**Background**
A garden machinery maker with its own tool shop and assembly lines wants a robotic lawn mower for private gardens. It runs on a battery and finds its way by satellite (RTK), because owners don't want to bury a boundary wire. The maker plans 20,000 a year. Its charging station already exists.

**Goals**
- Mow 600 m² within 10 hours, charging included, starting with a full battery.
- Mow for one hour per charge, at a mean draw of 65 W from an 18 V battery.
- Set the cutting height by itself, at least from 35 to 55 mm, and ride over rises in the ground without digging in.
- Climb slopes of 35%.
- Sense contact with an obstacle in any direction of travel, and stop pushing.
- Stop the blades within 2 seconds when the stop button is pressed or the mower is lifted.
- Let the owner change blades and battery with hand tools, without opening the electronics.

**Constraints**
- At most 720 mm long, 520 mm wide and 340 mm high, so that it passes under shrubs and through narrow gaps.
- At most 14 kg, since one person carries it by its handle.
- Outdoors all season, in rain and under a garden hose: IP55.
- The station meets the mower's right side with two contacts, 85 mm apart and 165 mm above the ground. It supplies 21 V and 1.5 A. A magnetic strip in the ground marks the last metre.
- It must survive being snatched up by its handle at twice its weight, a 250 N blow on the stop button, and backing into a post with the drives' full pull.

**Design reasoning**

Positions are in mm. The origin is on the floor under the drive axle, and the nose points to -x.

**1. The lawn sets cut width and battery**
A 200 mm cut at a mean 0.41 m/s covers 300 m²/h. With a quarter lost to overlap and turns, 220 m²/h remain. The lawn then takes 2.7 h of mowing and two recharges. A 4 Ah pack at 1.5 A recharges in 2.7 h, or about 3 h with the taper at the end, so the job takes just under 9 h. A 150 mm disc draws less, but needs 3.6 h of mowing and so about 9.6 h in all, which leaves hardly any time for detours. A 300 mm disc would meet half as much grass again and break the 65 W budget.

The pack holds 18 V × 4 Ah = 72 Wh, or 1.1 h at 65 W. My budget assumes 0.15 N m in the grass: 44 W at the blade shaft and 5 W for rolling, at 80% efficiency, plus 4 W for the boards.

**2. Two driven wheels behind, two castors in front**
At the 14 kg limit a 35% slope asks 45 N to climb and about 13 N to roll. On wheels of 113 radius that is 58 × 0.113 / 2 = 3.3 N m each. A 25 W brushless motor on a 104:1 planetary gearbox gives 3.5 N m, and 6 at its peak. Four driven wheels would grip better, but two more gearmotors of 0.86 kg bring 12 kg to 13.7, and the tyres would scrub the turf in every turn.

The 12 mm stainless spindle runs in two 6001 bearings behind a lip seal. Bearings and seal share one bore in a die-cast housing, so the gearbox doesn't carry the wheel. There is no friction brake: shorted windings hold the mower, which may creep on a slope. That stays open: the creep has to be measured at 35%, and if the mower wanders off, the drives need a parking brake.

**3. A cutter that rises, floats and stays sealed**
The deck moves 47 mm in all: stops at 29 and 61, plus 15 of free lift. A single hinged arm of 150 mm would tilt the disc by 18° over that travel. A fixed motor with a telescopic shaft would need a sliding seal at 2,800 rpm, close to wet grass. So the motor itself moves, in a cup on two 8 mm rods 98 apart, with ball bushes 45 long. A rolling EPDM bellows closes the gap to the tub.

An M8 screw of 1.25 pitch sets the height. Its lead angle of 3° locks it without a brake. The cup only rests on the nut, so eleven skids, which reach 4 below the blades, can push it up. It must also sink by itself: I estimate 12 N of deck weight against 4.5 N in the bellows. That calls for soft rubber, 40 Shore A and 0.9 thick.

The blade motor gives 0.27 N m against a rated need of 0.2. Three hardened blades swing freely on shouldered screws, and give way to a stone.

**4. One tub, one lid, one seal line**
Drives, main board and height gear sit in an ASA tub with 3.5 walls. Its floor is high in front (97), over the cutter, and low behind (58), for battery and gearmotors. A lid closes it with 14 screws on a silicone gasket that is squeezed from 4 to 3. The battery has its own bay, open only from below, so changing it leaves that seal alone.

White hood, grey shoulder cover and red deck are screwed on from inside the lid. Their screws don't show, but replacing one of these covers means taking the lid off.

**5. A bumper that yields backward and aside**
At full speed, 0.47 m/s, 12 kg carry 1.3 J. The skirt hangs on four posts and gives way 18 back and 8 to either side. Two springs rise from 19 to 56 N over that stroke and absorb (19 + 56) / 2 × 0.018 = 0.67 J. The drives brake the rest: 0.67 J over 18 mm is 37 N, and their peak torque gives 106 where the tyres grip. But the motors' rotors, geared 104:1, carry about 1.2 J more, which takes up the rest of that torque even without any delay in sensing. At full speed the skirt will therefore reach its stop, unless the mower slows down near obstacles or the stroke grows; which of the two is still to be worked out. V-shaped windows centre the skirt on the front posts. One magnet under a Hall sensor reads a push from nose, corner or flank.

**6. Stopping without trusting one processor**
The stop button moves 4 mm, and two Hall sensors read its magnet through the closed roof. A second processor can cut all drivers off, and resistors then short the windings. Each castor stem drops 10 mm when the nose is lifted, which moves its magnet away from a sensor.

**7. Antenna and docking**
The antenna sits on top, 4 mm from the axle's line, so turning on the spot hardly shifts the measured position. Its round board, 130 across, is also its ground plane. The head plugs in and is locked by one screw. Two nickel-plated brass contacts meet the station, and a magnetometer follows its strip.

**8. Leads**
The blade motor's leads run along the tub's left wall behind fences, and have a loop for the deck's travel. Leads to the lid have slack, so that it can be lifted and unplugged.

**Making, at 20,000 a year**
- Tub, lid, outer covers, hatch and antenna head: injection-moulded ASA. Draft, even walls, and in most of them inside corners of about half a wall.
- Skirt, band, wheel covers and blade shield: PP, which bends before it breaks. Wheel bodies and rear bumpers: PP-GF30.
- Tread: TPE moulded over the wheel, with thirteen mould segments for its staggered lugs.
- Motor cup, height bridge, gear cover and blade disc: PA6-GF30, for stiffness. Nut and gears: acetal, which runs dry.
- Castor wheels: two equal PA6 halves, welded.
- Axle housings: die-cast A380, then turned. Spindles, lead screw and disc hub: turned. Wheel hubs: sintered. Castor stems: bent rod.
- Blades: stamped 420 stainless, hardened and ground. Charging contacts: stamped brass, folded and plated. Springs: coiled 304 wire.
- Gasket, bellows and keypad: pressed rubber. Foam seal, foam pad and display window: die cut.
- Bought: motors, bearings, seals, battery, connectors, antennas, LCD, rods, ball bushes and screws.

**Assembly**
1. Fit sockets, rods and floor sensors to the tub.
2. Build the cutter with its bellows and nut, and lower it in. Close it with the bridge and height motor.
3. Fit wheel drives, castor stems, main board and gasket.
4. Build the lid with display, stop button, contacts and covers. Plug it in and screw it down.
5. Add handle cover, castor wheels, bumper, rear bumpers and drive wheels.
6. From below, fit shield, disc, blades, battery and hatch. Put the antenna head on last.

**Service**
Each blade comes off with one screw, and the battery hatch with six, all from below.

**Check against the brief**
- 600 m² in 10 h: met by calculation at 65 W, just under 9 h. Heavy grass would take a third recharge, and nearly 12 h.
- One hour at 65 W: to be tested. The pack gives 1.1 h, but in grass that holds the blade at 0.2 N m its shaft alone takes 59 W.
- Cutting height: the nut's travel covers 30 to 60. Whether the deck always follows it down by its own weight is to be tested, and so is riding over rises.
- 35% slope: torque met, 2.8 N m needed at 12 kg. Grip on wet grass to be tested.
- Sensing contact: missed in reverse, as the rear bumpers have no sensor, so the mower would go on pushing whoever stands behind it. Before release the tail needs a sensing bumper over its full width, reaching past the handle; it adds length, of which 73 are free. Forward it is to be tested. After about 10 of its 18 mm the band enters the circle of a swivelling castor; castors that trail straight stay clear. So the band's floor must be cut back there, and the screw boss that stands on it moved; the model has neither yet.
- Blades stopped in 2 s: to be tested; I expect about one. Lifting by the rear handle leaves the castors down, so only the tilt sensors notice it. That is a miss: they must tolerate the 19° of a 35% slope, so the handle can rise about 150 on the flat, or over 300 with the nose up such a slope, while the blades still turn, perhaps above a foot. Before release the tail needs a lift sensor of its own, which works wherever it is gripped. The model still lacks both this sensor and the sensing bumper at the tail.
- Blades and battery without opening the electronics: met.
- Size: met, about 647 × 470 × 304; a bumper pushed aside adds about 6 to the width.
- Mass: met, 12 kg.
- IP55: to be tested, above all at the blade shaft, where only the bearing's own seal keeps water out.
- Station: met, contacts 85 apart at 165.
- Handle at 240 N: to be tested. It puts 240 × 0.06 = 14 N m into the rear wall, hence two gussets under each arm.
- 250 N on the stop button: to be tested. Two ribs under the roof share it.
- Backing into a post: to be tested. Two wheels at 6 N m push with 106 N.

design.py (build123d, millimetres) builds the pieces and their assembly, and ends with product, the parts list, where each made piece names the folder of its shop programs. Part 1 of 4:

FILE: design.py
"""Robotic lawn mower for 600 m2, steered by satellite. The origin lies on the floor under the drive axle; the nose points to -x, the left flank to -y."""

import copy
import functools
import math

from build123d import *


ADD, CUT, KEEP, ASIDE = Mode.ADD, Mode.SUBTRACT, Mode.INTERSECT, Mode.PRIVATE
SIDES = (-1, 1)  # left, right
RIGHT = Plane((0, 0, 0), x_dir=(-1, 0, 0), z_dir=(0, 1, 0))  # seen from the right: u along -x, v up, height outward


def whole(half):
    """An outline from its half at positive v. Corners are (u, v) or (u, v, radius)."""
    return half + [(u, -v, *r) for u, v, *r in reversed(half) if v]


def pairs(*spots):
    """Each spot on the left and on the right."""
    return [(x, side * y) for x, y in spots for side in SIDES]


def oblong(x, y, length, width, radius=0):
    return [(x + u * length / 2, y + v * width / 2, radius) for u, v in ((-1, -1), (1, -1), (1, 1), (-1, 1))]


def circle_of(radius, count, first=0, x=0, y=0):
    return [(x + radius * math.cos(a), y + radius * math.sin(a)) for a in (math.radians(first + 360 * k / count) for k in range(count))]


def lean(depth, degrees=1.0):
    """What draft takes off a side over that depth."""
    return depth * math.tan(math.radians(degrees))


# ---- Mouldings in general. On the outside, facets meet without the small blends on their edges
WALL, THIN, GAP = 3.5, 3.0, 0.3  # housings, trim, room at a seam
ROOT = 0.9  # radius at the roots of ribs and bosses; where two walls meet, the inside corner has half a wall
SCREW_PILOT, SCREW_CLEAR, SCREW_BOSS, SCREW_WELL = 3.3, 4.8, 8.4, 9.6  # thread-forming screws 4.2
SMALL_PILOT, SMALL_CLEAR, SMALL_BOSS = 2.3, 3.4, 6.0  # thread-forming screws 2.9
GROOVE_R = 0.4  # in the corners of O-ring grooves
MAGNET_D, MAGNET_T, RING_MAGNET_T, GLUE_PLAY = 6, 3, 4, 0.15
BUSH_BORE, BUSH_SEAT = 8, 10  # flanged bushes 8 x 10, which come oversize for this seat
SEALING_T = 1  # bonded washers under the screws that pass a sealed wall
BIG_PORT, SMALL_PORT, PORT_PLAY, PORT_FLAT = 16, 12, 0.2, 7.3  # panel threads M16 x 1 and M12 x 1; the flat that clocks a keyed connector, from its axis
BOARD_T = 1.6

# ---- Axes
AXLE_Z = 113  # drive axle, and the wheel's radius over its lugs
WHEEL_Y, WHEEL_W = 227, 56  # outer face, width
CASTOR_X, CASTOR_Y, TRAIL, CASTOR_R, CASTOR_W, CASTOR_DROP = -343, 145, 22, 40, 56, 10
CUTTER_X, CUT_Z, CUT_LOW, CUT_HIGH, FLOAT = -195, 45, 30, 60, 15  # spindle, blade height as set, its range, free lift
CUT_MIN, CUT_MAX = CUT_LOW - 1, CUT_HIGH + 1  # the hard stops lie beyond the settings
BUMP_TRAVEL, BUMP_SWAY, SWAY_AFTER, STOP_TRAVEL = 18, 8, 10, 4  # the bumper gives way backward and, as it does, to either side

# ---- Upper shell
RIM_Z = 155  # where tub and shell meet
SEAM_Z, SHELF_Z, APRON_Z, ARCH_Z = 203, 182, 128, 92
SHELL_PLAN = whole([(-442, 80, 40), (-357, 188, 50), (-139, 191, 10), (-112, 161, 14), (66, 161, 15), (98, 118, 15)])
SHELL_SIDE = [(-460, 60), (-460, 141), (-385, 180, 80), (-296, SEAM_Z), (-187, SEAM_Z, 12), (-158, 222), (-53, SHELF_Z, 30), (62, SHELF_Z, 20), (110, 170), (110, 60)]
FLANK_TOP, FLANK_KNEE = (124, 225), (162, 184)
SHELL_FLANK = [(v, u, *r) for u, v, *r in whole([(50, 237.7), FLANK_KNEE[::-1] + (60,), (250, 100.8)])]
SHELL_CHEEKS = [((-442, 80, 149), (-357, 188, 149), (-418, 61, 179)), ((-293, 144, SEAM_Z), (-345, 140, 187), (-345, 175, 160))]  # under the hood's corner
SHELL_HEM = [(-470, 40), (-470, APRON_Z), (-142, APRON_Z, 10), (-138, ARCH_Z), (-76, ARCH_Z, 6), (-46, 149, 6), (60, 149), (64, RIM_Z + GAP), (130, RIM_Z + GAP), (130, 40)]
ARCH_PANEL = [(-132, 80), (-131, 151), (-108, 159), (-70, 164), (-69, 80)]
CONSOLE_X, CONSOLE_L, CONSOLE_W, CONSOLE_Z = -160, 126, 106, 228
CONSOLE = oblong(CONSOLE_X, 0, CONSOLE_L, CONSOLE_W, 8)
KEYPAD_T, KEYPAD_RIM, KEY_D = 1.2, 1.8, 9
KEYS = [(x, y) for x in (-159, -141) for y in (-24, -8, 8, 24)]
LCD_X, LCD_L, LCD_W = -193, 27, 58
RAIN_X, RAIN_Y, RAIN_Z = -222, -174, 161
RAIN_CUP = oblong(RAIN_X, RAIN_Y, 28, 21, 9)
RAIN_PINS = [(RAIN_X + side * 3.2, RAIN_Y - 2) for side in SIDES]
RAIN_PILLAR, RAIN_PILLAR_TOP = oblong(RAIN_X, -180, 22, 24, 5), 142  # on the apron, under the rain sensor
POWER_X, POWER_Y, POWER_SEAT_Z, POWER_TOP_Z = -117, -72, 217, 232
POWER_KEY = oblong(POWER_X, POWER_Y, 36, 26, 6)

# ---- Hood. Rows: x, height of the crown, y and z of the crease, y and z low on the flank
HOOD_ROWS = [(-478, 132, 56, 126, 100, 102), (-460, 150, 73, 145, 124, 118), (-440, 164, 88, 159, 135, 126), (-415, 178, 103, 172, 161, 128),
             (-390, 190, 118, 183, 191, 129), (-365, 198, 130, 191, 209, 130), (-340, 205, 139, 198, 210, 130), (-310, 210, 145, 204, 210, 130),
             *((x, 213, 146, 206, 210, 130) for x in (-280, -265, -255, -250))]
HOOD_END = -125
HOOD_T = 3.6  # measured upright
HOOD_PLAN = whole([(-464, 0, 400), (-458, 84, 55), (-371, 196, 70), (-172, 199, 12), (-134, 175, 5), (-143, 168, 8), (-164, 158, 10), (-295, 158, 8), (-311, 146, 1.5), (-286, 46, 4)])
AWNING_SIDE = [(-392, 125), (-326, 200, 1), (-203, 200, 1), (-150, 125)]  # over the charging contacts
AWNING_ROOF = [(140, 120), (140, 197), (215, 179), (215, 120)]
HOOD_SCREWS = [(pairs((-352, 70)), 183), (pairs((-174, 167)), 162)]  # spots and the height of their seats
HOOD_DRAIN = 24

# ---- Shoulder cover and stop button
SHOULDER_Z, SHOULDER_END = 229, -158.5
SHOULDER_PLAN = whole([(-284.5, 46), (-309, 145), (SHOULDER_END, 145)])
SHOULDER_FACETS = [((-272, 54, SHOULDER_Z), (-177, 54, SHOULDER_Z), (-259, *FLANK_TOP)),  # top
                   ((-272, 0, SHOULDER_Z), (-272, 54, SHOULDER_Z), (-283, 0, 213)),  # brow
                   ((-272, 54, SHOULDER_Z), (-259, *FLANK_TOP), (-271, 143, 205)),  # front
                   ((-177, 54, SHOULDER_Z), (-168, *FLANK_TOP), (-158, 125, 223.8))]  # back
SHOULDER_WING = ((-309, 142, 206), (-271, 142, 206), (-284, 46, 213))
GROOVES, GROOVE_W = [-245 + 15.7 * k for k in range(4)], 7
GROOVE_FLOOR = [(82, 229), (150, 206.5), (150, 250), (82, 250)]
SHOULDER_SCREWS = pairs((-250, 66), (-202, 68))
STOP_X, STOP_TOP, STOP_FOOT = -247, 241, 224
STOP_KEY = oblong(STOP_X, 0, 41, 78, 11)
STOP_SPRINGS = pairs((STOP_X, 24))
NOTCH_BACK = 1.5  # the cover's notch for the console is set back, to leave a web behind the stop button

# ---- Rear deck, fenders, handle, rear bumpers
DECK_Z = 226
DECK_PLAN = whole([(-150, 72, 3), (-132, 92, 8), (76, 92, 6), (96, 61, 6)])
DECK_FACETS = [((-72, 0, DECK_Z), (-72, 90, DECK_Z), (79, 0, 217)),  # rails
               ((-72, 91, DECK_Z), (54, 82, 218.5), (76, 91, 199)),  # side
               ((79, 0, 217), (79, 49, 217), (95, 0, 198)),  # tail
               ((54, 82, 218.5), (76, 91, 199), (95, 61, 198))]  # corner
DECK_WELL = oblong(6.5, 0, 157, 113, 3)
DECK_FLUTES = (63, 74)
DECK_SCREWS, DECK_SEAT_Z = pairs((-40, 74), (45, 73)), 198
FENDER_R, FENDER_LIP = 136, 7.5
FENDER_PLAN = [(8, -182, 4), (8, -222, 6), (-48, -223, 90), (-97, -200, 5), (-97, -162, 5), (-76, -142, 8), (-15, -163, 30)]
FENDER_LEG = oblong(-51, -150, 74, 46)
FENDER_FOOT = [(-46, -153), (-46, -112, 6), (-16, -112, 6), (-16, -163)]
FENDER_SCREWS = [(-37, 121), (-25, 147)]
HANDLE_TOP, HANDLE_LOW = 172, 142
HANDLE_X = 91
HANDLE_PLAN = whole([(70, 109), (141, 89, 10), (154, 70, 10)])
HANDLE_HOLE = whole([(60, 78), (131, 62, 6), (137, 54, 6)])
HANDLE_SCREWS = pairs((109, 82), (134, 76))
HANDLE_DRAINS, HANDLE_DRAIN_D = pairs((121.5, 79)), 5  # rain runs off the shell's tail into the handle, and out through its floor
GUSSET_Y, GUSSET_LOW, GUSSET_END = (76, 90), 122, 103  # under the handle's arms
HOOK_Y, HOOK_T = 107, 3.2  # a hook on each rear corner of the tub
HOOK_BACK = [(85, RIM_Z), (96, 116), (112, 116), (126, 132), (130, 129)]
HOOK_SIDE = [(70, RIM_Z), *HOOK_BACK, (130, 121), (125, 113), (104, 92), (70, 84)]
TAIL_IN, TAIL_ARM_Y = 133, 140
TAIL_PAD = [(132, 120, 3), (152.5, 120, 5), (152.5, 92, 55), (136, 59, 4), (113, 59, 2), (132, 92, 60)]
TAIL_END = [(-100, 40), (-183, 40), (-222, 92, 50), (-222, 135), (-100, 135)]
TAIL_ARM = [(38, 78, 6), (100, 78, 20), (120, 66), (130, 66), (142, 100), (142, 115), (38, 115, 6)]
TAIL_SCREWS = [(47, 96.5), (69, 96.5)]

# ---- Floating bumper: skirt frame and band
SKIRT_LOW, BAND_TOP, SKIRT_KNEE, SKIRT_TOP, SKIRT_IN = 55, 106, 117, 134, 25
SKIRT_PLAN = whole([(-494, 0, 900), (-485, 104, 60), (-386, 230, 70), (-186, 233), (-60, 233)])
SKIRT_END = [(-520, 30), (-129, 30), (-131, 81, 8), (-151, 113, 10), (-205, 147), (-520, 147)]
SKIRT_SCOOP = ((-187, 233.5, 81), (-131, 223, 81), (-131, 234, 68))  # the tip, the floor's inner end, its outer end
BAND_SIDE = [(-520, 30), (-201, 30), (-203.5, 79, 12), (-229, BAND_TOP, 14), (-520, BAND_TOP)]
CHIN_SIDE = [(-520, 40), (-413, 40), (-436, 92, 12), (-520, 92)]
CHIN_FOOT = [(-520, 74), (-456, 50), (0, 50), (0, 130), (-520, 130)]
CHIN_Z, CHIN_TUCK, NOSE_W, NOSE_PROUD = 87, 12, 256, 1.5
BAND_SCREWS = pairs((-250, 219.5), (-404, 188), (-476, 55))
SKIRT_WEB = [(-520, 20), (-200, 20), (-220, 118), (-520, 118)]  # where the skirt's inner wall is cut away
LUG_Z = 118  # underside of the plates by which the bumper hangs
BUMP_GUIDES = pairs((-414, 50), (-242, 158))
BUMP_WINDOW = whole([(0, 0, 0.05), (-BUMP_SWAY, BUMP_SWAY, 0.05), (-BUMP_TRAVEL, BUMP_SWAY, 0.05)])  # where a post's axis can go in its window
BUMP_SPRING_Y, BUMP_SPRING_X, BUMP_SPRING_D = 20, -428, 12
BUMP_SPRING_SEAT = 6  # a trough holds only the end coils, so that the spring can bend as the bumper moves aside
NOSE_END = -404
NOSE_PLATE = whole([(-480, 130), (-440, 130), (NOSE_END, 72, 4)])
BUMP_MAGNET, TONGUE_Z, TONGUE_TOP = (-370, 0), 88, 94.5  # the tongue carries the magnet under the tub's floor
TONGUE_PLAN = whole([(-422, 11), (BUMP_MAGNET[0] + 9, 11)])
TONGUE_STEP = [(NOSE_END - 1, SKIRT_TOP + 1), (NOSE_END - 0.1, LUG_Z), (NOSE_END + 1.2, TONGUE_TOP), (-350, TONGUE_TOP), (-347, SKIRT_TOP + 1)]  # where it passes under the tub
LABEL_X, LABEL_Z, LABEL_L, LABEL_H, LABEL_CELLS, LABEL_DEPTH = -298, 69, 165, 22, 4, 0.6  # the framed fields on the band's left flank

# ---- Charging contacts, on the right flank
CONTACT_X, CONTACT_PITCH, CONTACT_Z, CARRIER_Y, CONTACT_Y = -257, 85, 165, 194, 224
CONTACT_L, CONTACT_H, CONTACT_T, CONTACT_LEG = 26, 4, 0.8, 16
CONTACT_PROUD, CONTACT_TAIL = 4, 20  # the legs are narrower than the fold, whose shoulders stand on the carrier
CARRIER_SCREWS = [(CONTACT_X + side * 16, 176) for side in SIDES]
CARRIER_TOP, CARRIER_T = 176.2, 2.5

# ---- Antenna head
HEAD_X, CAP_R, CAP_LOW, CAP_KNEE, CAP_TOP = 4, 87, 274.5, 288, 304
NECK_R, NECK_KNEE, NECK_MOUTH, NECK_TOP = 55, 240, 72, 279.5
LAMPS, LAMP_D = [(58, -18), (61, 0), (58, 18)], 3
CAP_SCREWS = circle_of(79, 6, 30)
RECEIVER_Z, RECEIVER_D, RECEIVER_SCREWS = 270, 130, circle_of(58, 4, 45)
LOCK_Z, LOCK_X, LOCK_LUG = 209, 68, 3.2  # the screw that locks the head in its socket
HEAD_PLUG_X, MOBILE_ANTENNA_X = -20, 22
HEAD_KEY, HEAD_KEY_H = 2.4, 8
NECK_FLOOR = SHELF_Z + 10
HEAD_DRAINS, DRAIN_W, DRAIN_H = (-40, 40), 6, 3  # slots in the spigot and notches in the neck's foot, at these angles from the tail

# ---- Drive wheel, in its own frame: z points outward, 0 at the outer face
TREAD_R, RIM_R, COVER_R, DISH_R, HUB_R, HUB_PROUD = 103.5, 98.5, 89, 75, 18.5, 8
LUGS, LUG_ROWS = 13, (-4.5, -20, -35, -49)
SPOKES, POCKET_DEPTH, COVER_T, COVER_BACK = 5, 4.5, 2, -6.5
COVER_FACE = [(0, HUB_PROUD), (8, HUB_PROUD), (HUB_R - 2, HUB_PROUD - 0.6), (HUB_R, 4), (DISH_R + 2, 0), (COVER_R - 0.1, 0)]
FORK_POCKET = [(36, 0, 3), (84, -44), (84, 44)]
LONG_POCKET = whole([(16, 7.5), (27, 15, 4), (86, 7.5)])
NAME_PLATE, NAME_PLATE_Z = whole([(-69, 6, 1.5), (-26, 7.5, 3)]), -2.4  # a raised field in one long pocket
TREAD_KEY = [(92.8, -6.5), (95.4, -6.5), (95.6, -3.5), (92.6, -3.5)]  # the groove in which the tread locks
TREAD_LIP = -3.5  # back of the tread's side wall, behind which the cover snaps
BEAD_Z = -5  # where the lead-in of the cover's bead ends
WEB_Z, HUB_AF, HUB_FOOT, HUB_FLANGE_T = -23.5, 22, -44, 3  # the wheel's seat on its steel hub

# ---- Tub
FLOOR_Z, KEEL_Z, LIP_Z, GUARD_Y, GUARD_Z = 97, 58, 159.5, 123.5, 41
TUB_PLAN = whole([(-385, 88, 14), (-354, 130, 14), (55, 130, 14), (85, 92, 14)])
TUB_SIDE = [(-420, FLOOR_Z), (-80, FLOOR_Z, 4), (-74, KEEL_Z, 9), (110, KEEL_Z), (110, 180), (-420, 180)]
SEAL_OUT, GASKET_W, GASKET_H, FLANGE_W = 1.7, 3.6, 4, 7  # the gasket's middle lies this far outside the tub's wall
LOW_SCREWS, HIGH_SCREWS, POST_Z = pairs((-397, 66), (-50, 142), (79.5, 119)), pairs((-305, 143), (-215, 143), (-128, 143)), 181  # the high ones sit in posts
REAR_SCREWS = pairs((97, 40))  # across the tail
SHELL_SCREWS = LOW_SCREWS + REAR_SCREWS + HIGH_SCREWS
CASTORS = pairs((CASTOR_X, CASTOR_Y))
TOWER_Z = 107  # foot of a castor's tower
TOWER_RIBS = [(3.2, 8, 127), (-3.2, -5, 126)]  # from the tower's axis: x at the tower and x at the wall; y at the wall
PAD_Y, PAD_BORE, PAD_SQUARE = 140, 52.6, 54  # the faces that carry the axle housings
PAD_SCREWS = [(u * PAD_SQUARE / 2, v * PAD_SQUARE / 2) for u in SIDES for v in SIDES]
GROMMET, GROMMET_D, GROMMET_GRIP, LEAD_GAP = (CONTACT_X, 168), 10, 2.4, 3  # x and z, in the shell's sealing rib
SEAL_Y = TUB_PLAN[1][1] + SEAL_OUT
BAY_X, BAY_L, BAY_W, BAY_TOP = 47, 41, 104, 135
BAY_LEAD, BAY_LEAD_HOLE = (BAY_X, 36), 18  # the battery's socket, and the main board's hole over it
BATTERY_Z, BATTERY_H = KEEL_Z + 2, 72
HATCH_SCREWS, HATCH_TOP, HATCH_RIB = pairs((BAY_X - 31, 26), (BAY_X, 63), (BAY_X + 31, 26)), KEEL_Z - 2, 6
HATCH_SEAL_T, BATTERY_PAD_T = 3, 4
USB, VENT, PORT_TOP = (-48, -45), (-48, 45), KEEL_Z + 8
MAIN_Z, MAIN_L, MAIN_W = 146, 128, 208
MAIN_SCREWS = [*pairs((-55, 97), (55, 97)), (-55, 0), (55, 0)]
DISPLAY_X, DISPLAY_Z, DISPLAY_L, DISPLAY_W = -164, 213, 100, 92
DISPLAY_SCREWS = pairs((-174, 40), (-126, 40))
SENSOR_L, SENSOR_W, SENSOR_PITCH = 34, 18, 25
# Sensor boards: x, y, height of the bare side, turn, and 1 if the parts look up
BUMP_SENSOR, HOME_SENSOR, STRIP_SENSOR = (*BUMP_MAGNET, 107.5, 90, 1), (CUTTER_X + 76, -21, 107.5, 0, 1), (-317.5, 0, 107.5, 90, 1)
LIFT_SENSORS, STOP_SENSOR = [(-336, -118, 172, 0, -1), (-336, 118, 172, 180, -1)], (STOP_X, 0, 197, 90, -1)

# ---- Wheel drive, in its own frame: z points outward, 0 on the tub's pad
GEAR_D, GEAR_L, GEAR_FLANGE, WHEEL_MOTOR_L, WHEEL_RATIO = 42, 52, 52, 58, 104
GEAR_SCREWS = circle_of(22, 4)
HOUSING_T, HOUSING_L = 5, 40
SPINDLE_D, SPINDLE_AF, SPINDLE_BACK, COLLAR_D = 12, 10, -12, 15
BEARING_D, BEARING_W, BEARING_Z = 28, 8, (2.2, 20)  # ball bearings 6001
LIP_SEAL_D, LIP_SEAL_Z = 22, 29  # shaft seal 12 x 22 x 7
HUB_Z, SPINDLE_END = WHEEL_Y - PAD_Y + HUB_FOOT, WHEEL_Y - PAD_Y + WEB_Z + 0.2  # the washer clamps on the spindle's end, and leaves the hub a little float
SPINDLE_STEPS = [(SPINDLE_BACK, SPINDLE_D - 1.8), (SPINDLE_BACK + 1.5, SPINDLE_D), (BEARING_Z[0] + BEARING_W, SPINDLE_D), (BEARING_Z[0] + BEARING_W, COLLAR_D), (BEARING_Z[1], COLLAR_D),
                 (BEARING_Z[1], SPINDLE_D), (SPINDLE_END - 1.5, SPINDLE_D), (SPINDLE_END, SPINDLE_D - 1.8)]
SPINDLE_FLATS = [(SPINDLE_BACK, -1), (HUB_Z, SPINDLE_END)]
SPINDLE_TAP, SPINDLE_DRILL = 16, 20
HOUSING_BORE = [(0, BEARING_D + 1), (0.5, BEARING_D), (BEARING_Z[1] + BEARING_W, BEARING_D), (BEARING_Z[1] + BEARING_W, 24), (LIP_SEAL_Z, LIP_SEAL_D), (LIP_SEAL_Z + 7.3, LIP_SEAL_D)]

# ---- Castor, in its own frame: the swivel is z, 0 on the floor
STEM_D = 7.94  # bright rod 5/16 inch, which falls freely through its bushes
STEM_BEND, STEM_LEG, STEM_KNEE, STEM_END, CASTOR_HUB = 10, 39, 88, 24.3, 20
STEM_TOP = RIM_Z + 1 + CASTOR_DROP
STEM_PATH = [(TRAIL, -STEM_END, CASTOR_R), (TRAIL, STEM_LEG, CASTOR_R), (TRAIL, STEM_LEG, STEM_KNEE), (0, 0, STEM_KNEE), (0, 0, STEM_TOP)]
STEM_TAP, STEM_DRILL = 8, 10

# ---- Cutter, in its own frame: the spindle is z, 0 under the blades
CUT_D, BLADE_R, BLADE_L, BLADE_W, BLADE_T, BLADE_HOLE = 200, 75, 35, 18, 0.9, 6.3
BLADE_BEVEL, BLADE_LAND = 20, 0.1
BLADE_PIVOTS, DISC_SCREWS = circle_of(BLADE_R, 3), circle_of(13, 3, 60)
DISC_R, DISC_Z, DISC_HUB_TOP, DISC_HUB_T, SET_SCREW_Z = 86, 1.3, 20, 6, 15
INSERT_D, INSERT_L = 6.4, 6.6  # headed brass inserts M4, under the head
DISC_HUB_STEPS = [(DISC_Z + 0.5, 13.2), (DISC_Z + 0.9, 14), (DISC_Z + THIN, 14), (DISC_Z + THIN, 36), (DISC_Z + THIN + DISC_HUB_T, 36), (DISC_Z + THIN + DISC_HUB_T, 20), (DISC_HUB_TOP - 0.5, 20), (DISC_HUB_TOP, 19)]
HUB_WASHER_T = 1.6
HUB_WASHER_Z = DISC_HUB_STEPS[0][0] - HUB_WASHER_T
CUP_Z, CUP_FLOOR, CUP_R, CUP_TOP, CUP_RIM = 21, 24.5, 41.5, 89, 89
CUP_BRACE = whole([(45, 11, 8), (40, 43), (42, 43), (47, 11, 10)])  # the rib between the sleeves
MOTOR_SEAL_D, MOTOR_SEAL_GROOVE = 48, 1.5  # O-ring 48 x 2
BALL_BUSH_D, BALL_BUSH_L, BALL_BUSH_Z = 15, 45, 79.5  # long linear ball bushes LM8LUU
SLEEVE_LOW, SLEEVE_TOP = BALL_BUSH_Z - 1, BALL_BUSH_Z + 32
BLADE_MOTOR_D, BLADE_MOTOR_L, BLADE_SHAFT, SHAFT_SHOULDER, SHAFT_END, SHAFT_TAP = 57, 62, 8, 10, 3, 10
MOTOR_SCREWS, SHIELD_SCREWS = circle_of(20, 4, 45), circle_of(35.5, 3, 90)
SHIELD_R, SKIDS, SKID_PITCH = 112, 11, 12  # the skids stand so many degrees apart
SKID_FOOT, SKID_TIP = (113, -4), (138, 16.5)  # the ends of a skid's ramp
COLLAR_IN, COLLAR_OUT, COLLAR_TOP = 47.5, 50, 106  # radii of the tub's collar round the cup, and its height above the floor
BELLOWS_T, BELLOWS_FOLD, CUFF_T, CUFF_R, CUFF_Z, CUFF_H = 0.9, 86, 1.6, 41.9, 77, 8  # the fold's height is above the floor
BELLOWS_SHORE = 40  # Shore A, within 5: the deck's own weight has to roll the fold
CLAMP_T, CLAMP_W = 0.6, 5
RODS, ROD_D, ROD_L, ROD_PLAY = pairs((37, 49)), 8, 106, 0.15
LEAD_X, LEAD_D, LEAD_PITCH, NUT_Z, NUT_W = 59, 8, 1.25, 83, 13
NUT_TOP = NUT_Z + 3 * THIN + FLOAT
HOME_MAGNET, HOME_SEAT = (0, -22), NUT_Z + 1.5  # on the nut, in its own frame
LEAD_LOW, LEAD_HIGH = CUT_MIN + NUT_Z, CUT_MAX + NUT_TOP  # heights above the floor from here on
ROD_LOW, ROD_HIGH = CUT_MIN + SLEEVE_LOW - 0.5, CUT_MAX + FLOAT + BALL_BUSH_Z + BALL_BUSH_L + 0.5  # the mouths of the rods' seats
BRIDGE_Z, GEAR_Z, GEAR_W, MODULE, TEETH = 179, 185, 6, 1, 24
LEAD_STEPS = [(LEAD_LOW - 9, 4.2), (LEAD_LOW - 8.6, 5), (LEAD_LOW, 5), (LEAD_LOW, LEAD_D - 1), (LEAD_LOW + 0.5, LEAD_D), (LEAD_HIGH - 0.9, LEAD_D), (LEAD_HIGH - 0.4, LEAD_D - 1), (LEAD_HIGH - 0.4, 5),
              (GEAR_Z, 5), (GEAR_Z, 4), (GEAR_Z + GEAR_W - 0.3, 4), (GEAR_Z + GEAR_W, 3.4)]
GEAR_FLAT = 1.5  # from the axis
HEIGHT_MOTOR_X, HEIGHT_MOTOR_SCREWS = LEAD_X + MODULE * TEETH, circle_of(8.5, 4, 45)
BRIDGE_SCREWS = pairs((77, 40))
GEAR_COVER_T, GEAR_ROOF = 2, GEAR_Z + GEAR_W + 0.4
WHEEL_ROTOR_D, BLADE_ROTOR_D = 22, 30

# ---- Coil springs: wire, outside diameter, active coils, free length, fitted length
BUMP_SPRING = (1.2, BUMP_SPRING_D, 14, 52.5, TUB_PLAN[0][0] + 0.4 - BUMP_SPRING_X)
STOP_SPRING = (0.7, 9, 12, 44, STOP_TOP - THIN - SEAM_Z)

# ---- Plugs on the boards, in each board's frame: x, y, turn
MAIN_PLUGS = {"left phases": (-54, -79, 90), "left halls": (-55, -60, 90), "blade phases": (-54, -39, 90), "blade halls": (-55, -19, 90), "display": (-55, 19, 90), "height": (-55, 39, 90),
              "right halls": (-55, 60, 90), "right phases": (-54, 79, 90), "left lift": (-36, -96, 0), "home": (-18, -96, 0), "bump": (0, -96, 0), "rain": (18, -96, 0), "strip": (36, -96, 0), "usb": (55, -70, 90),
              "right lift": (-36, 96, 0), "stop": (-18, 96, 0), "charge": (30, 95, 0), "battery": (54, 64, 90), "head": (40, -12, 90)}
SENSOR_PLUG = (0, -4, 0)
DISPLAY_PLUG, POWER_PLUG, RECEIVER_PLUG, COAX_PLUG = (42, 19, 90), (42, -22, 90), (-50, 0, 90), (-16, 53, 180)  # on the undersides


# ---------------------------------------------------------------- Sketches and features that many pieces use

def outline(corners, inset=0.0):
    """A sketch through corners, rounded where they give a radius, with every side moved in by inset."""
    spots = [Vector(c[0], c[1]) for c in corners]
    ways = [(b - a).normalized() for a, b in zip(spots, spots[1:] + spots[:1])]
    hand = math.copysign(1, sum(a.cross(b).Z for a, b in zip(spots, spots[1:] + spots[:1])))
    bends = []
    for k, spot in enumerate(spots):
        a, b = ways[k - 1], ways[k]
        turn = math.atan2(a.cross(b).Z, a.dot(b)) * hand
        spot += Vector(-a.Y - b.Y, a.X + b.X) * (hand * inset / (1 + a.dot(b)))
        if len(corners[k]) > 2 and corners[k][2]:
            radius = max(corners[k][2] - math.copysign(1, turn) * inset, 0.4)
            reach = radius * math.tan(abs(turn) / 2)
            bends.append((spot - a * reach, spot + (b - a).normalized() * (radius / math.cos(turn / 2) - radius), spot + b * reach))
        else:
            bends.append((spot,))
    edges = []
    for bend, following in zip(bends, bends[1:] + bends[:1]):
        if len(bend) == 3:
            edges.append(Edge.make_three_point_arc(*bend))
        edges.append(Edge.make_line(bend[-1], following[0]))
    return Face(Wire(edges))


def ruled(corners, levels):
    """A straight loft of the outline through levels of (height, inset), with true planes for its flat sides."""
    lofted = Solid.make_loft([Pos(0, 0, height) * outline(corners, inset).outer_wire() for height, inset in levels], ruled=True)
    flat = lambda face: face.geom_type == GeomType.BSPLINE and all(edge.geom_type != GeomType.CIRCLE for edge in face.edges())
    return Solid(Shell([Face(Wire.make_polygon([edge @ 0 for edge in face.outer_wire().order_edges()])) if flat(face) else face for face in lofted.faces()]))


def drafted(corners, *levels, on=Plane.XY, mode=ADD):
    """The outline extruded with draft, through levels of (height, inset)."""
    return BasePartObject(Part([on.location * ruled(corners, levels)]), mode=mode)


def straight(corners, low, high, inset=0.0, on=Plane.XY, mode=ADD):
    """The outline extruded from low to high."""
    return extrude(on.offset(low) * outline(corners, inset), high - low, dir=on.z_dir, mode=mode)


def across(corners, inset=0.0, mode=KEEP):
    """An outline (x, z) extruded through the whole mower."""
    return straight(corners, -330, 330, inset, Plane.XZ, mode)


def along(corners, inset=0.0, mode=KEEP):
    """An outline (y, z) extruded through the whole mower."""
    return straight(corners, -600, 260, inset, Plane.YZ, mode)


def spun(profile, inset=0.0, on=Plane.XY, mode=ADD):
    """A half section (r, z) revolved."""
    return revolve(on.location * (Plane.XZ * outline(profile, inset)), Axis(on.origin, on.z_dir), mode=mode)


def facet(points, inset=0.0):
    """Takes off what lies above the plane through three points, on both sides."""
    for side in SIDES:
        a, b, c = (Vector(x, side * y, z) for x, y, z in points)
        up = (b - a).cross(c - a).normalized()
        up *= math.copysign(1, up.Z)
        split(bisect_by=Plane(a - up * inset, z_dir=up), keep=Keep.BOTTOM)
        if abs(up.Y) < 1e-6:
            break


def pegs(spots, *steps, on=Plane.XY):
    """A round post, or the room of a hole, at each spot, through steps of (height, diameter)."""
    section = Plane.XZ * outline([(0, steps[0][0]), *((d / 2, z) for z, d in steps), (0, steps[-1][0])])
    return [on.location * Pos(*spot) * Solid.revolve(copy.deepcopy(section), 360, Axis.Z) for spot in spots]


def tapers(spots, d, tip, root, degrees=0.6, on=Plane.XY):
    """Posts of diameter d at the tip, with draft toward the root."""
    return pegs(spots, (tip, d), (root, d + 2 * lean(abs(root - tip), degrees)), on=on)


def pilots(spots, d, mouth, floor, on=Plane.XY):
    """Cored holes for thread-forming screws, with a lead-in."""
    way = math.copysign(1, floor - mouth)
    return pegs(spots, (mouth - way * 0.1, d + 1), (mouth + way * 0.5, d), (floor, d - min(lean(abs(floor - mouth), 1.1), 0.2 * d)), on=on)


def port(spot, thread, low, high, keyed=False):
    """The hole for a part that a panel nut holds; a keyed one has a flat toward the tail."""
    hole = pegs([spot], (low - 0.5, thread + PORT_PLAY), (high + 0.5, thread + PORT_PLAY))[0]
    return hole.split(Plane.YZ.offset(spot[0] + PORT_FLAT + PORT_PLAY / 2), Keep.BOTTOM) if keyed else hole


def rib(a, b, tip, root, thick=1.8, on=Plane.XY):
    """A drafted rib from spot a to spot b."""
    a, b = Vector(*a), Vector(*b)
    place = on.location * Pos((a + b) / 2) * Rot(0, 0, math.degrees(math.atan2((b - a).Y, (b - a).X)))
    return place * ruled(oblong(0, 0, (b - a).length, thick), ((tip, 0), (root, -lean(abs(root - tip), 0.6))))


def all_round(solids, count, first=0.0):
    """A circular pattern of the solids about z."""
    return [solid.rotate(Axis.Z, first + 360 * k / count, transform=True) for solid in solids for k in range(count)]


def within(solids, body):
    """What of each solid lies inside body."""
    return [part for solid in solids for part in (solid & body).solids()]


def eased(corners, least):
    """The outline with no corner tighter than that radius."""
    return [(u, v, max(least, *radius, 0)) for u, v, *radius in corners]


def sharp_edges(part, where, inside=True, least=30, known=()):
    """A solid's inside corners, or its outside edges, whose faces meet at more than that angle, and whose middle lies there."""
    sides, found = {}, []
    for face in part.faces():
        for edge in face.edges():
            sides.setdefault(edge, []).append((face, edge))
    for (one, edge), (other, _) in (pair for edge, pair in sides.items() if len(pair) == 2 and edge not in known and where(edge @ 0.5)):
        a, b = one.normal_at(edge @ 0.5), other.normal_at(edge @ 0.5)
        if a.get_angle(b) > least and (a.cross(b).dot(edge % 0.5) < 0) == inside:
            found.append(edge)
    return found


def blend(builder, radius, where=lambda spot: True):
    """Rounds inside corners."""
    fillet(sharp_edges(builder.part, where), radius)


def round_room(builder, radius, where, least=30):
    """Rounds the edges of a hollow, which become the inside corners of its walls."""
    fillet(sharp_edges(builder.part, where, False, least), radius)


def rooted(builder, solids, radius=ROOT, where=lambda spot: True):
    """Adds ribs or bosses, with a radius where they meet what is there."""
    known, boxes = set(builder.part.edges()), [(solid.bounding_box(), Compound(solid.faces())) for solid in solids]
    near = lambda box, spot: all(low - 0.01 < v < high + 0.01 for low, v, high in zip(box.min, spot, box.max))
    add(solids)
    fillet(sharp_edges(builder.part, lambda spot: where(spot) and any(near(box, spot) and skin.distance_to(spot) < 0.002 for box, skin in boxes), least=20, known=known), radius)


def annulus(d_out, d_in, low, high, mode=ADD):
    return spun([(d_in / 2, low), (d_out / 2, low), (d_out / 2, high), (d_in / 2, high)], mode=mode)


# ---------------------------------------------------------------- Outer bodies; with an inset, the room inside them

@functools.cache
def shell_body(inset=0.0):
    with BuildPart() as body:
        drafted(SHELL_PLAN, (70, inset - lean(22)), (240, inset + lean(148)))
        across(SHELL_SIDE, inset)
        along(SHELL_FLANK, inset)
        for points in SHELL_CHEEKS:
            facet(points, inset)
        if inset == WALL:
            round_room(body, WALL / 2, lambda spot: spot.Z > ARCH_Z, 5)
        drafted(CONSOLE, (185, inset - lean(43)), (CONSOLE_Z - inset, inset))
        if inset == WALL:
            round_room(body, WALL / 2, lambda spot: spot.Z > CONSOLE_Z - WALL - 0.1)
        elif not inset:
            blend(body, WALL / 2)
        drafted(RAIN_PILLAR, (110, inset - lean(18)), (RAIN_PILLAR_TOP - inset, inset + lean(14 - inset)))
        drafted(RAIN_CUP, (RAIN_Z - inset, -2.6 - inset), (200, -2.6 - inset - lean(40)), mode=CUT)
        drafted(RAIN_CUP, (135, 0.5 + inset), (RAIN_Z - inset, 0.5 + inset + lean(26)))
    return body.part


def hood_section(x, crown, crease_y, crease_z, low_y, low_z):
    """Across the hood: a flat crown, a soft crease and a full flank, closed underneath."""
    crease, low = Vector(x, crease_y, crease_z), Vector(x, low_y, low_z)
    top = lambda f: Vector(x, crease_y * f, crown - (crown - crease_z) * f * f)
    out = Vector(0, crease_z - low_z, low_y - crease_y) * 0.035
    flank = lambda f: crease + (low - crease) * f + out * (4 * f * (1 - f))
    half = [top(0.3), top(0.6), top(0.8), top(0.92), (top(0.97) + flank(0.04)) / 2, flank(0.12), flank(0.3), flank(0.55), flank(0.8), low]
    run = [3, 6, 8, 9.2, 10, 10.8, 12, 13.7, 15.4, 16.8]
    curve = Edge.make_spline([Vector(x, -p.Y, p.Z) for p in half[::-1]] + [top(0)] + half, parameters=[-s for s in run[::-1]] + [0] + run)
    corners = [low, Vector(x, low_y, 90), Vector(x, -low_y, 90), Vector(x, -low_y, low_z)]
    return Face(Wire([curve, *(Edge.make_line(a, b) for a, b in zip(corners, corners[1:]))]))


@functools.cache
def hood_body():
    with BuildPart() as awning:
        straight(AWNING_ROOF, -420, -130, on=Plane.YZ)
        across(AWNING_SIDE)
        fillet(awning.edges().filter_by(lambda e: e.center().Z > 175 and 150 < e.center().Y < 205), 12)
    with BuildPart() as body:
        loft([hood_section(*row) for row in HOOD_ROWS])
        extrude(hood_section(*HOOD_ROWS[-1]), HOOD_END - HOOD_ROWS[-1][0], dir=(1, 0, 0))
        add(awning.part)
    return body.part


def under_hood(depth):
    return Pos(0, 0, -depth) * hood_body()


@functools.cache
def shoulder_body(inset=0.0):
    room = inset == THIN
    plan, above_foot = eased(SHOULDER_PLAN, 1.7 * THIN * room), lambda spot: spot.Z > 190.1
    with BuildPart() as wing:
        drafted(plan, (190, inset - lean(13)), (220, inset + lean(17)))
        facet(SHOULDER_WING, inset)
        split(bisect_by=Plane.YZ.offset(GROOVES[0] - GROOVE_W), keep=Keep.BOTTOM)
        if room:
            round_room(wing, THIN / 2, lambda spot: above_foot(spot) and spot.X < GROOVES[0] - GROOVE_W - 0.1, 2)
    with BuildPart() as body:
        straight(oblong(-220, 0, 160, 330), 190, SHOULDER_Z - inset)
        for points in SHOULDER_FACETS:
            facet(points, inset)
        if room:
            round_room(body, 10, lambda spot: 200 < spot.Z < 220 and -290 < spot.X < -270 and abs(spot.Y) < 100, 1)
            round_room(body, THIN / 2, lambda spot: spot.Z > 220 and spot.X < -250, 40)
        along(SHELL_FLANK, inset)
        drafted(plan, (190, inset - lean(13)), (235, inset + lean(32)), mode=KEEP)
        if room:
            round_room(body, THIN / 2, lambda spot: spot.Z > 200 and spot.X > SHOULDER_END - 5, 50)
        add(wing.part)
        if not inset:
            blend(body, THIN / 2, lambda spot: spot.X < SHOULDER_WING[1][0] and abs(spot.Y) < 130)
        for side in SIDES:
            floor = along([(side * y, z) for y, z in GROOVE_FLOOR], -inset, ASIDE)
            slots = [drafted(oblong(x, side * 110, GROOVE_W, 100), (200, 1 - 0.8 * inset), (240, -1.5 - 0.8 * inset), mode=ASIDE) for x in GROOVES]
            add(within(slots, floor), mode=CUT)
        if room:
            round_room(body, ROOT, lambda spot: spot.Z > 205 and GROOVES[0] - GROOVE_W < spot.X < GROOVES[-1] + GROOVE_W, 70)
    return body.part


@functools.cache
def deck_body(inset=0.0):
    with BuildPart() as body:
        drafted(DECK_PLAN, (160, inset - lean(25)), (DECK_Z - inset, inset + lean(41 - inset)))
        for points in DECK_FACETS:
            facet(points, inset)
        drafted(DECK_WELL, (150, lean(32) - inset), (230, -lean(48) - inset), mode=CUT)
    return body.part


def deck_room():
    """Under the deck. The narrow channel round its well takes the smaller radius, as more would leave a lump."""
    rails, side, tail, corner = DECK_FACETS
    (knee_x, _, _), _, (end_x, _, end_z) = rails
    with BuildPart() as room:
        straight([(-160, 150), (-160, DECK_Z), (knee_x, DECK_Z, 30), (end_x + (end_x - knee_x) / 5, end_z - (DECK_Z - end_z) / 5), (end_x + (end_x - knee_x) / 5, 150)], -100, 100, WALL, Plane.XZ)
        facet(tail, WALL)
        facet(corner, WALL)
        at_tail = lambda spot: abs(spot.Y) < 99 and 0 < spot.X < 104 and spot.Z > 160
        round_room(room, 10, lambda spot: at_tail(spot) and spot.Z < 212, 5)
        round_room(room, WALL, at_tail, 20)
        drafted(DECK_WELL, (150, lean(32) - WALL), (230, -lean(48) - WALL), mode=CUT)
        drafted(eased(DECK_PLAN, 2 * WALL), (160, WALL - lean(25)), (DECK_Z + 1, WALL + lean(42)), mode=KEEP)
        round_room(room, ROOT, lambda spot: spot.Z > 198 and -80 < spot.X < 90 and abs(spot.Y) < 61)
        round_room(room, WALL / 2, lambda spot: spot.Z > 170)
        facet(side, WALL)
        round_room(room, WALL / 2, lambda spot: spot.Z > 170, 50)
    return room.part


def about_axle(radius):
    """A drum round the drive axle."""
    return pegs([(0, AXLE_Z)], (100, 2 * radius), (260, 2 * radius), on=Plane.XZ)[0]


@functools.cache
def fender_body(inset=0.0):
    with BuildPart() as body:
        drafted(eased(FENDER_PLAN, 2 * inset), (170, inset - lean(60)), (255, inset + lean(25)))
        add(about_axle(FENDER_R - inset), mode=KEEP)
        if inset in (0, THIN):
            fillet(body.faces().sort_by(SortBy.AREA).filter_by(GeomType.CYLINDER)[-1].edges(), inset / 2 or 2)
    return body.part


@functools.cache
def handle_body(tip, front, inset=0.0):
    """Half of the carrying handle, from the parting, or a little past it with an inset, to its top or bottom face."""
    way = math.copysign(1, tip - RIM_Z)
    levels = [(RIM_Z - way * inset, inset), (tip - way * (2 + 0.6 * inset), inset + 0.5), (tip - way * inset, 0.6 * inset + 2.5)]
    with BuildPart() as body:
        drafted(HANDLE_PLAN, *levels)
        drafted(HANDLE_HOLE, *((z, -d) for z, d in levels), mode=CUT)
        drafted(oblong(front + 50, 0, 100, 260), levels[0], (levels[2][0], inset + 0.3), mode=KEEP)
    return body.part


def handle_room(tip, front):
    """Inside one half of the handle."""
    way = math.copysign(1, tip - RIM_Z)
    levels, floor = [(RIM_Z - way * THIN, THIN), (tip - way * THIN, THIN + 0.55)], lambda spot: abs(spot.Z - tip) < THIN + 0.1
    with BuildPart() as room:
        drafted(HANDLE_PLAN, *levels)
        drafted(HANDLE_HOLE, *((z, -d) for z, d in levels), mode=CUT)
        drafted(oblong(front + 50, 0, 100, 260), *levels, mode=KEEP)
        round_room(room, 2, lambda spot: abs(spot.Z - tip) > THIN + 1 and (spot.Z - RIM_Z) * way > 0)
        round_room(room, THIN / 2, floor)
    return room.part

@functools.cache
def tail_body(inset=0.0):
    """Inside, the pad's pointed toe takes the smaller radius, as more would leave a lump."""
    least, (toe_x, toe_z, _) = 1.8 * WALL if inset == WALL else 0, TAIL_PAD[4]
    in_toe = lambda spot: spot.Z < toe_z + 2 * WALL and spot.X < toe_x + 3 * WALL
    with BuildPart() as arm:
        drafted(eased(TAIL_ARM, least), (TAIL_IN - inset, inset), (TAIL_ARM_Y + WALL - inset, inset + 0.3), on=Plane.XZ)
        if inset == WALL:
            round_room(arm, WALL / 2, lambda spot: spot.Y < -TAIL_IN - WALL)
    with BuildPart() as body:
        drafted([(x, z, 0 if least and x == toe_x else radius) for x, z, radius in eased(TAIL_PAD, least)], (TAIL_IN - inset, inset - 0.5), (225, inset + 0.5), on=Plane.XZ)
        along(TAIL_END, inset)
        if inset == WALL:
            round_room(body, WALL / 2, lambda spot: spot.Y < -TAIL_ARM_Y and not in_toe(spot), 10)
            round_room(body, ROOT, lambda spot: spot.Y < -TAIL_ARM_Y and in_toe(spot))
        add(arm.part)
        if not inset:
            blend(body, WALL / 2, lambda spot: spot.Y < -TAIL_ARM_Y)
    return body.part


@functools.cache
def skirt_body(inset=0.0):
    with BuildPart() as scoop:
        (tip_x, tip_y, tip_z), (end_x, in_y, _), (_, out_y, low_z) = SKIRT_SCOOP
        drafted([(tip_x - 14, tip_y + 2.6), (end_x + 14, in_y - 2.6), (end_x + 14, 250), (tip_x - 14, 250)], (50, 0.5 - inset), (140, -1 - inset))
        split(bisect_by=Plane(SKIRT_SCOOP[0], z_dir=(Vector(SKIRT_SCOOP[2]) - SKIRT_SCOOP[0]).cross(Vector(SKIRT_SCOOP[1]) - SKIRT_SCOOP[0]) * -1).offset(-inset), keep=Keep.TOP)
    with BuildPart() as body:
        drafted(SKIRT_PLAN, (45, inset - lean(61, 0.6)), (SKIRT_KNEE - 0.4 * inset, inset + 0.1), (SKIRT_TOP - inset, 19 + 0.4 * inset))
        drafted(SKIRT_PLAN, (40, SKIRT_IN - inset + lean(94, 0.6)), (140, SKIRT_IN - inset), mode=CUT)
        across(SKIRT_END, inset)
        add([scoop.part, scoop.part.mirror(Plane.XZ)], mode=CUT)
    return body.part


@functools.cache
def band_body(inset=0.0):
    with BuildPart() as chin:
        across(CHIN_SIDE, -inset, ADD)
        drafted(SKIRT_PLAN, (39, inset * 1.06 + CHIN_TUCK * 1.5), (CHIN_Z + 16, inset * 1.06 - CHIN_TUCK / 2), mode=CUT)
    with BuildPart() as nose:
        drafted(SKIRT_PLAN, (SKIRT_LOW + inset, inset + 3), (CHIN_Z, inset - NOSE_PROUD + 0.2), (BAND_TOP + 6, inset - NOSE_PROUD - 0.1))
        drafted(oblong(-490, 0, 80, NOSE_W), (50, inset + 0.5), (120, inset - 0.5), mode=KEEP)
    with BuildPart() as body:
        drafted(SKIRT_PLAN, (SKIRT_LOW + inset, inset + 0.2), (BAND_TOP + 6, inset - 0.4))
        add(chin.part, mode=CUT)
        add(nose.part)
        across(CHIN_FOOT, inset)
    return body.part


@functools.cache
def carrier_body(inset=0.0):
    with BuildPart() as body:
        drafted(oblong(-CONTACT_X, CONTACT_Z - 1, 124, 24, 11), (160, inset - 0.4), (CARRIER_Y - inset, inset), on=RIGHT)
        if inset == CARRIER_T:
            round_room(body, ROOT, lambda spot: spot.Y > CARRIER_Y - inset - 0.1)
        for side in SIDES:
            drafted(oblong(-CONTACT_X + side * CONTACT_PITCH / 2, CONTACT_Z - 0.5, 37, 21, 9.5), (CARRIER_Y - 4, inset), (CARRIER_Y + 9, inset + 0.5), (CONTACT_Y - 13, inset + 2.2),
                    (CONTACT_Y - CONTACT_PROUD - inset, 0.9 * inset + 2.8), on=RIGHT)
        if inset == CARRIER_T:
            round_room(body, CARRIER_T / 2, lambda spot: spot.Y > CONTACT_Y - CONTACT_PROUD - inset - 0.1)
    return body.part


@functools.cache
def tub_body(inset=0.0):
    with BuildPart() as body:
        drafted(TUB_PLAN, (50, inset + lean(RIM_Z - 50)), (RIM_Z + 3 * inset, inset - lean(3 * inset)))
        across(TUB_SIDE, inset)
        if not inset:
            fillet(body.edges().filter_by(lambda e: e.center().Z < FLOOR_Z + 0.1 and e.bounding_box().max.Z < FLOOR_Z + 0.1 and not (abs(e.center().Y) < 1 and -100 < e.center().X < 0)), 2.5)
        elif inset == WALL:
            round_room(body, WALL / 2, lambda spot: spot.Z < RIM_Z)
    return body.part


def cap_section(inset=0.0):
    """Half section of the antenna cap's dome."""
    rise = CAP_TOP - CAP_KNEE
    sphere = (CAP_R ** 2 + rise ** 2) / (2 * rise)
    r = CAP_R - inset
    at = lambda x: (x, CAP_TOP - sphere + math.sqrt((sphere - inset) ** 2 - x * x))
    with BuildSketch(Plane.XZ) as section:
        with BuildLine():
            ThreePointArc(at(0), at(r / 2), at(r - 0.3))
            Polyline(at(r - 0.3), (r, CAP_LOW - inset), (0, CAP_LOW - inset), at(0))
        make_face()
        fillet(section.vertices().filter_by(lambda v: v.X > r - 1).sort_by(Axis.Y)[-1], 4 - inset)
    return section.sketch


def cover_pockets(inset=0.0):
    """The ten hollows between the wheel cover's forked spokes."""
    with BuildPart() as dish:
        spun([(HUB_R + 0.5 - inset, 12), (HUB_R + 1.2 - inset, -POCKET_DEPTH + 1.5 - inset), (DISH_R - 9 + inset * 0.4, -POCKET_DEPTH - inset), (DISH_R + inset * 2, 0.2 - inset * 0.2), (DISH_R + inset * 2, 12)])
    shapes = [Rot(0, 0, turn) * drafted(corners, (-8, 2.4 - inset), (6, -1.2 - inset), mode=ASIDE) for corners, turn in ((FORK_POCKET, 0), (LONG_POCKET, 180 / SPOKES))]
    plate = drafted(NAME_PLATE, (-9, inset - 0.8), (NAME_PLATE_Z - inset, inset), mode=ASIDE)
    return [pocket - plate for pocket in all_round(within(shapes, dish.part), SPOKES)]


# ---------------------------------------------------------------- Chassis

def at_cutter(spots):
    return [(CUTTER_X + x, y) for x, y in spots]


def sensor_screws(*sensors):
    return [spot for x, y, _, turn, _ in sensors for spot in circle_of(SENSOR_PITCH / 2, 2, turn, x, y)]


def pad_plane(side):
    """On the tub's pad for one axle, with z pointing outward."""
    return Plane((0, side * PAD_Y, AXLE_Z), x_dir=(-side, 0, 0), z_dir=(0, side, 0))


def tail_seats(side):
    """The rear bumper's screws, on that plane."""
    return [(-side * x, z - AXLE_Z) for x, z in TAIL_SCREWS]


def tub_towers():
    """Hollow posts for the main board and the bridge: spots, floor, top, boss, pilot, length of the boss."""
    return [(MAIN_SCREWS[:-1], KEEL_Z, MAIN_Z, SMALL_BOSS, SMALL_PILOT, 9), (at_cutter(BRIDGE_SCREWS), FLOOR_Z, BRIDGE_Z, SCREW_BOSS, SCREW_PILOT, 12)]


def tower_cores(grow=0.0):
    return [core for spots, floor, top, _, _, boss in tub_towers()
            for core in pegs(spots, (floor - 1, 9 + 2 * grow + 2 * lean(top - floor)), (top - boss - THIN + grow, 9 + 2 * grow))]


def handle_gusset(y):
    """Carries the handle's arm down the tub's rear wall."""
    web = rib((78, y), (GUSSET_END, y), GUSSET_LOW - 8, RIM_Z - WALL + 1, 2.2) - Solid.make_box(20, 10, 20, Plane((HANDLE_X + 1, y - 5, HANDLE_LOW + 2)))
    return web.split(Plane((GUSSET_END, y, HANDLE_LOW + 1), z_dir=(GUSSET_LOW - HANDLE_LOW - 1, 0, GUSSET_END - TUB_PLAN[3][0])), Keep.TOP)


def ear_gusset(y):
    """Stiffens the ear of a screw at the tail."""
    tip = REAR_SCREWS[0][0] + 4
    return rib((TUB_PLAN[3][0] - 2, y), (tip, y), RIM_Z - 26, RIM_Z - WALL + 1, 2).split(Plane((tip, y, RIM_Z - WALL), z_dir=(-1, 0, 1)), Keep.TOP)


def tail_hook(y):
    return rib((68, y), (132, y), 82, RIM_Z + 1, HOOK_T) & across(HOOK_SIDE, mode=ASIDE)


def rod_seats(mouth, floor):
    """The rods lie captive between tub and bridge. The far one has a slot, so that the ball bushes set their pitch."""
    way, d = math.copysign(1, floor - mouth), ROD_D + ROD_PLAY
    return [*pegs(RODS[:1], (mouth - way * 0.1, d + 1), (mouth + way * 0.5, d), (floor, d)), ruled(oblong(*RODS[1], d, d + 1, 3.5), ((mouth - way * 0.1, -0.5), (mouth + way * 0.5, 0), (floor, 0)))]


def battery_bay(grow=0.0, low=KEEL_Z - 1):
    with BuildPart() as bay:
        drafted(oblong(BAY_X, 0, BAY_L, BAY_W, 5), (low, -grow - lean(BAY_TOP - low)), (BAY_TOP + grow, -grow))
        fillet(bay.edges().group_by(Axis.Z)[-1], WALL / 2 + grow)
    return bay.part
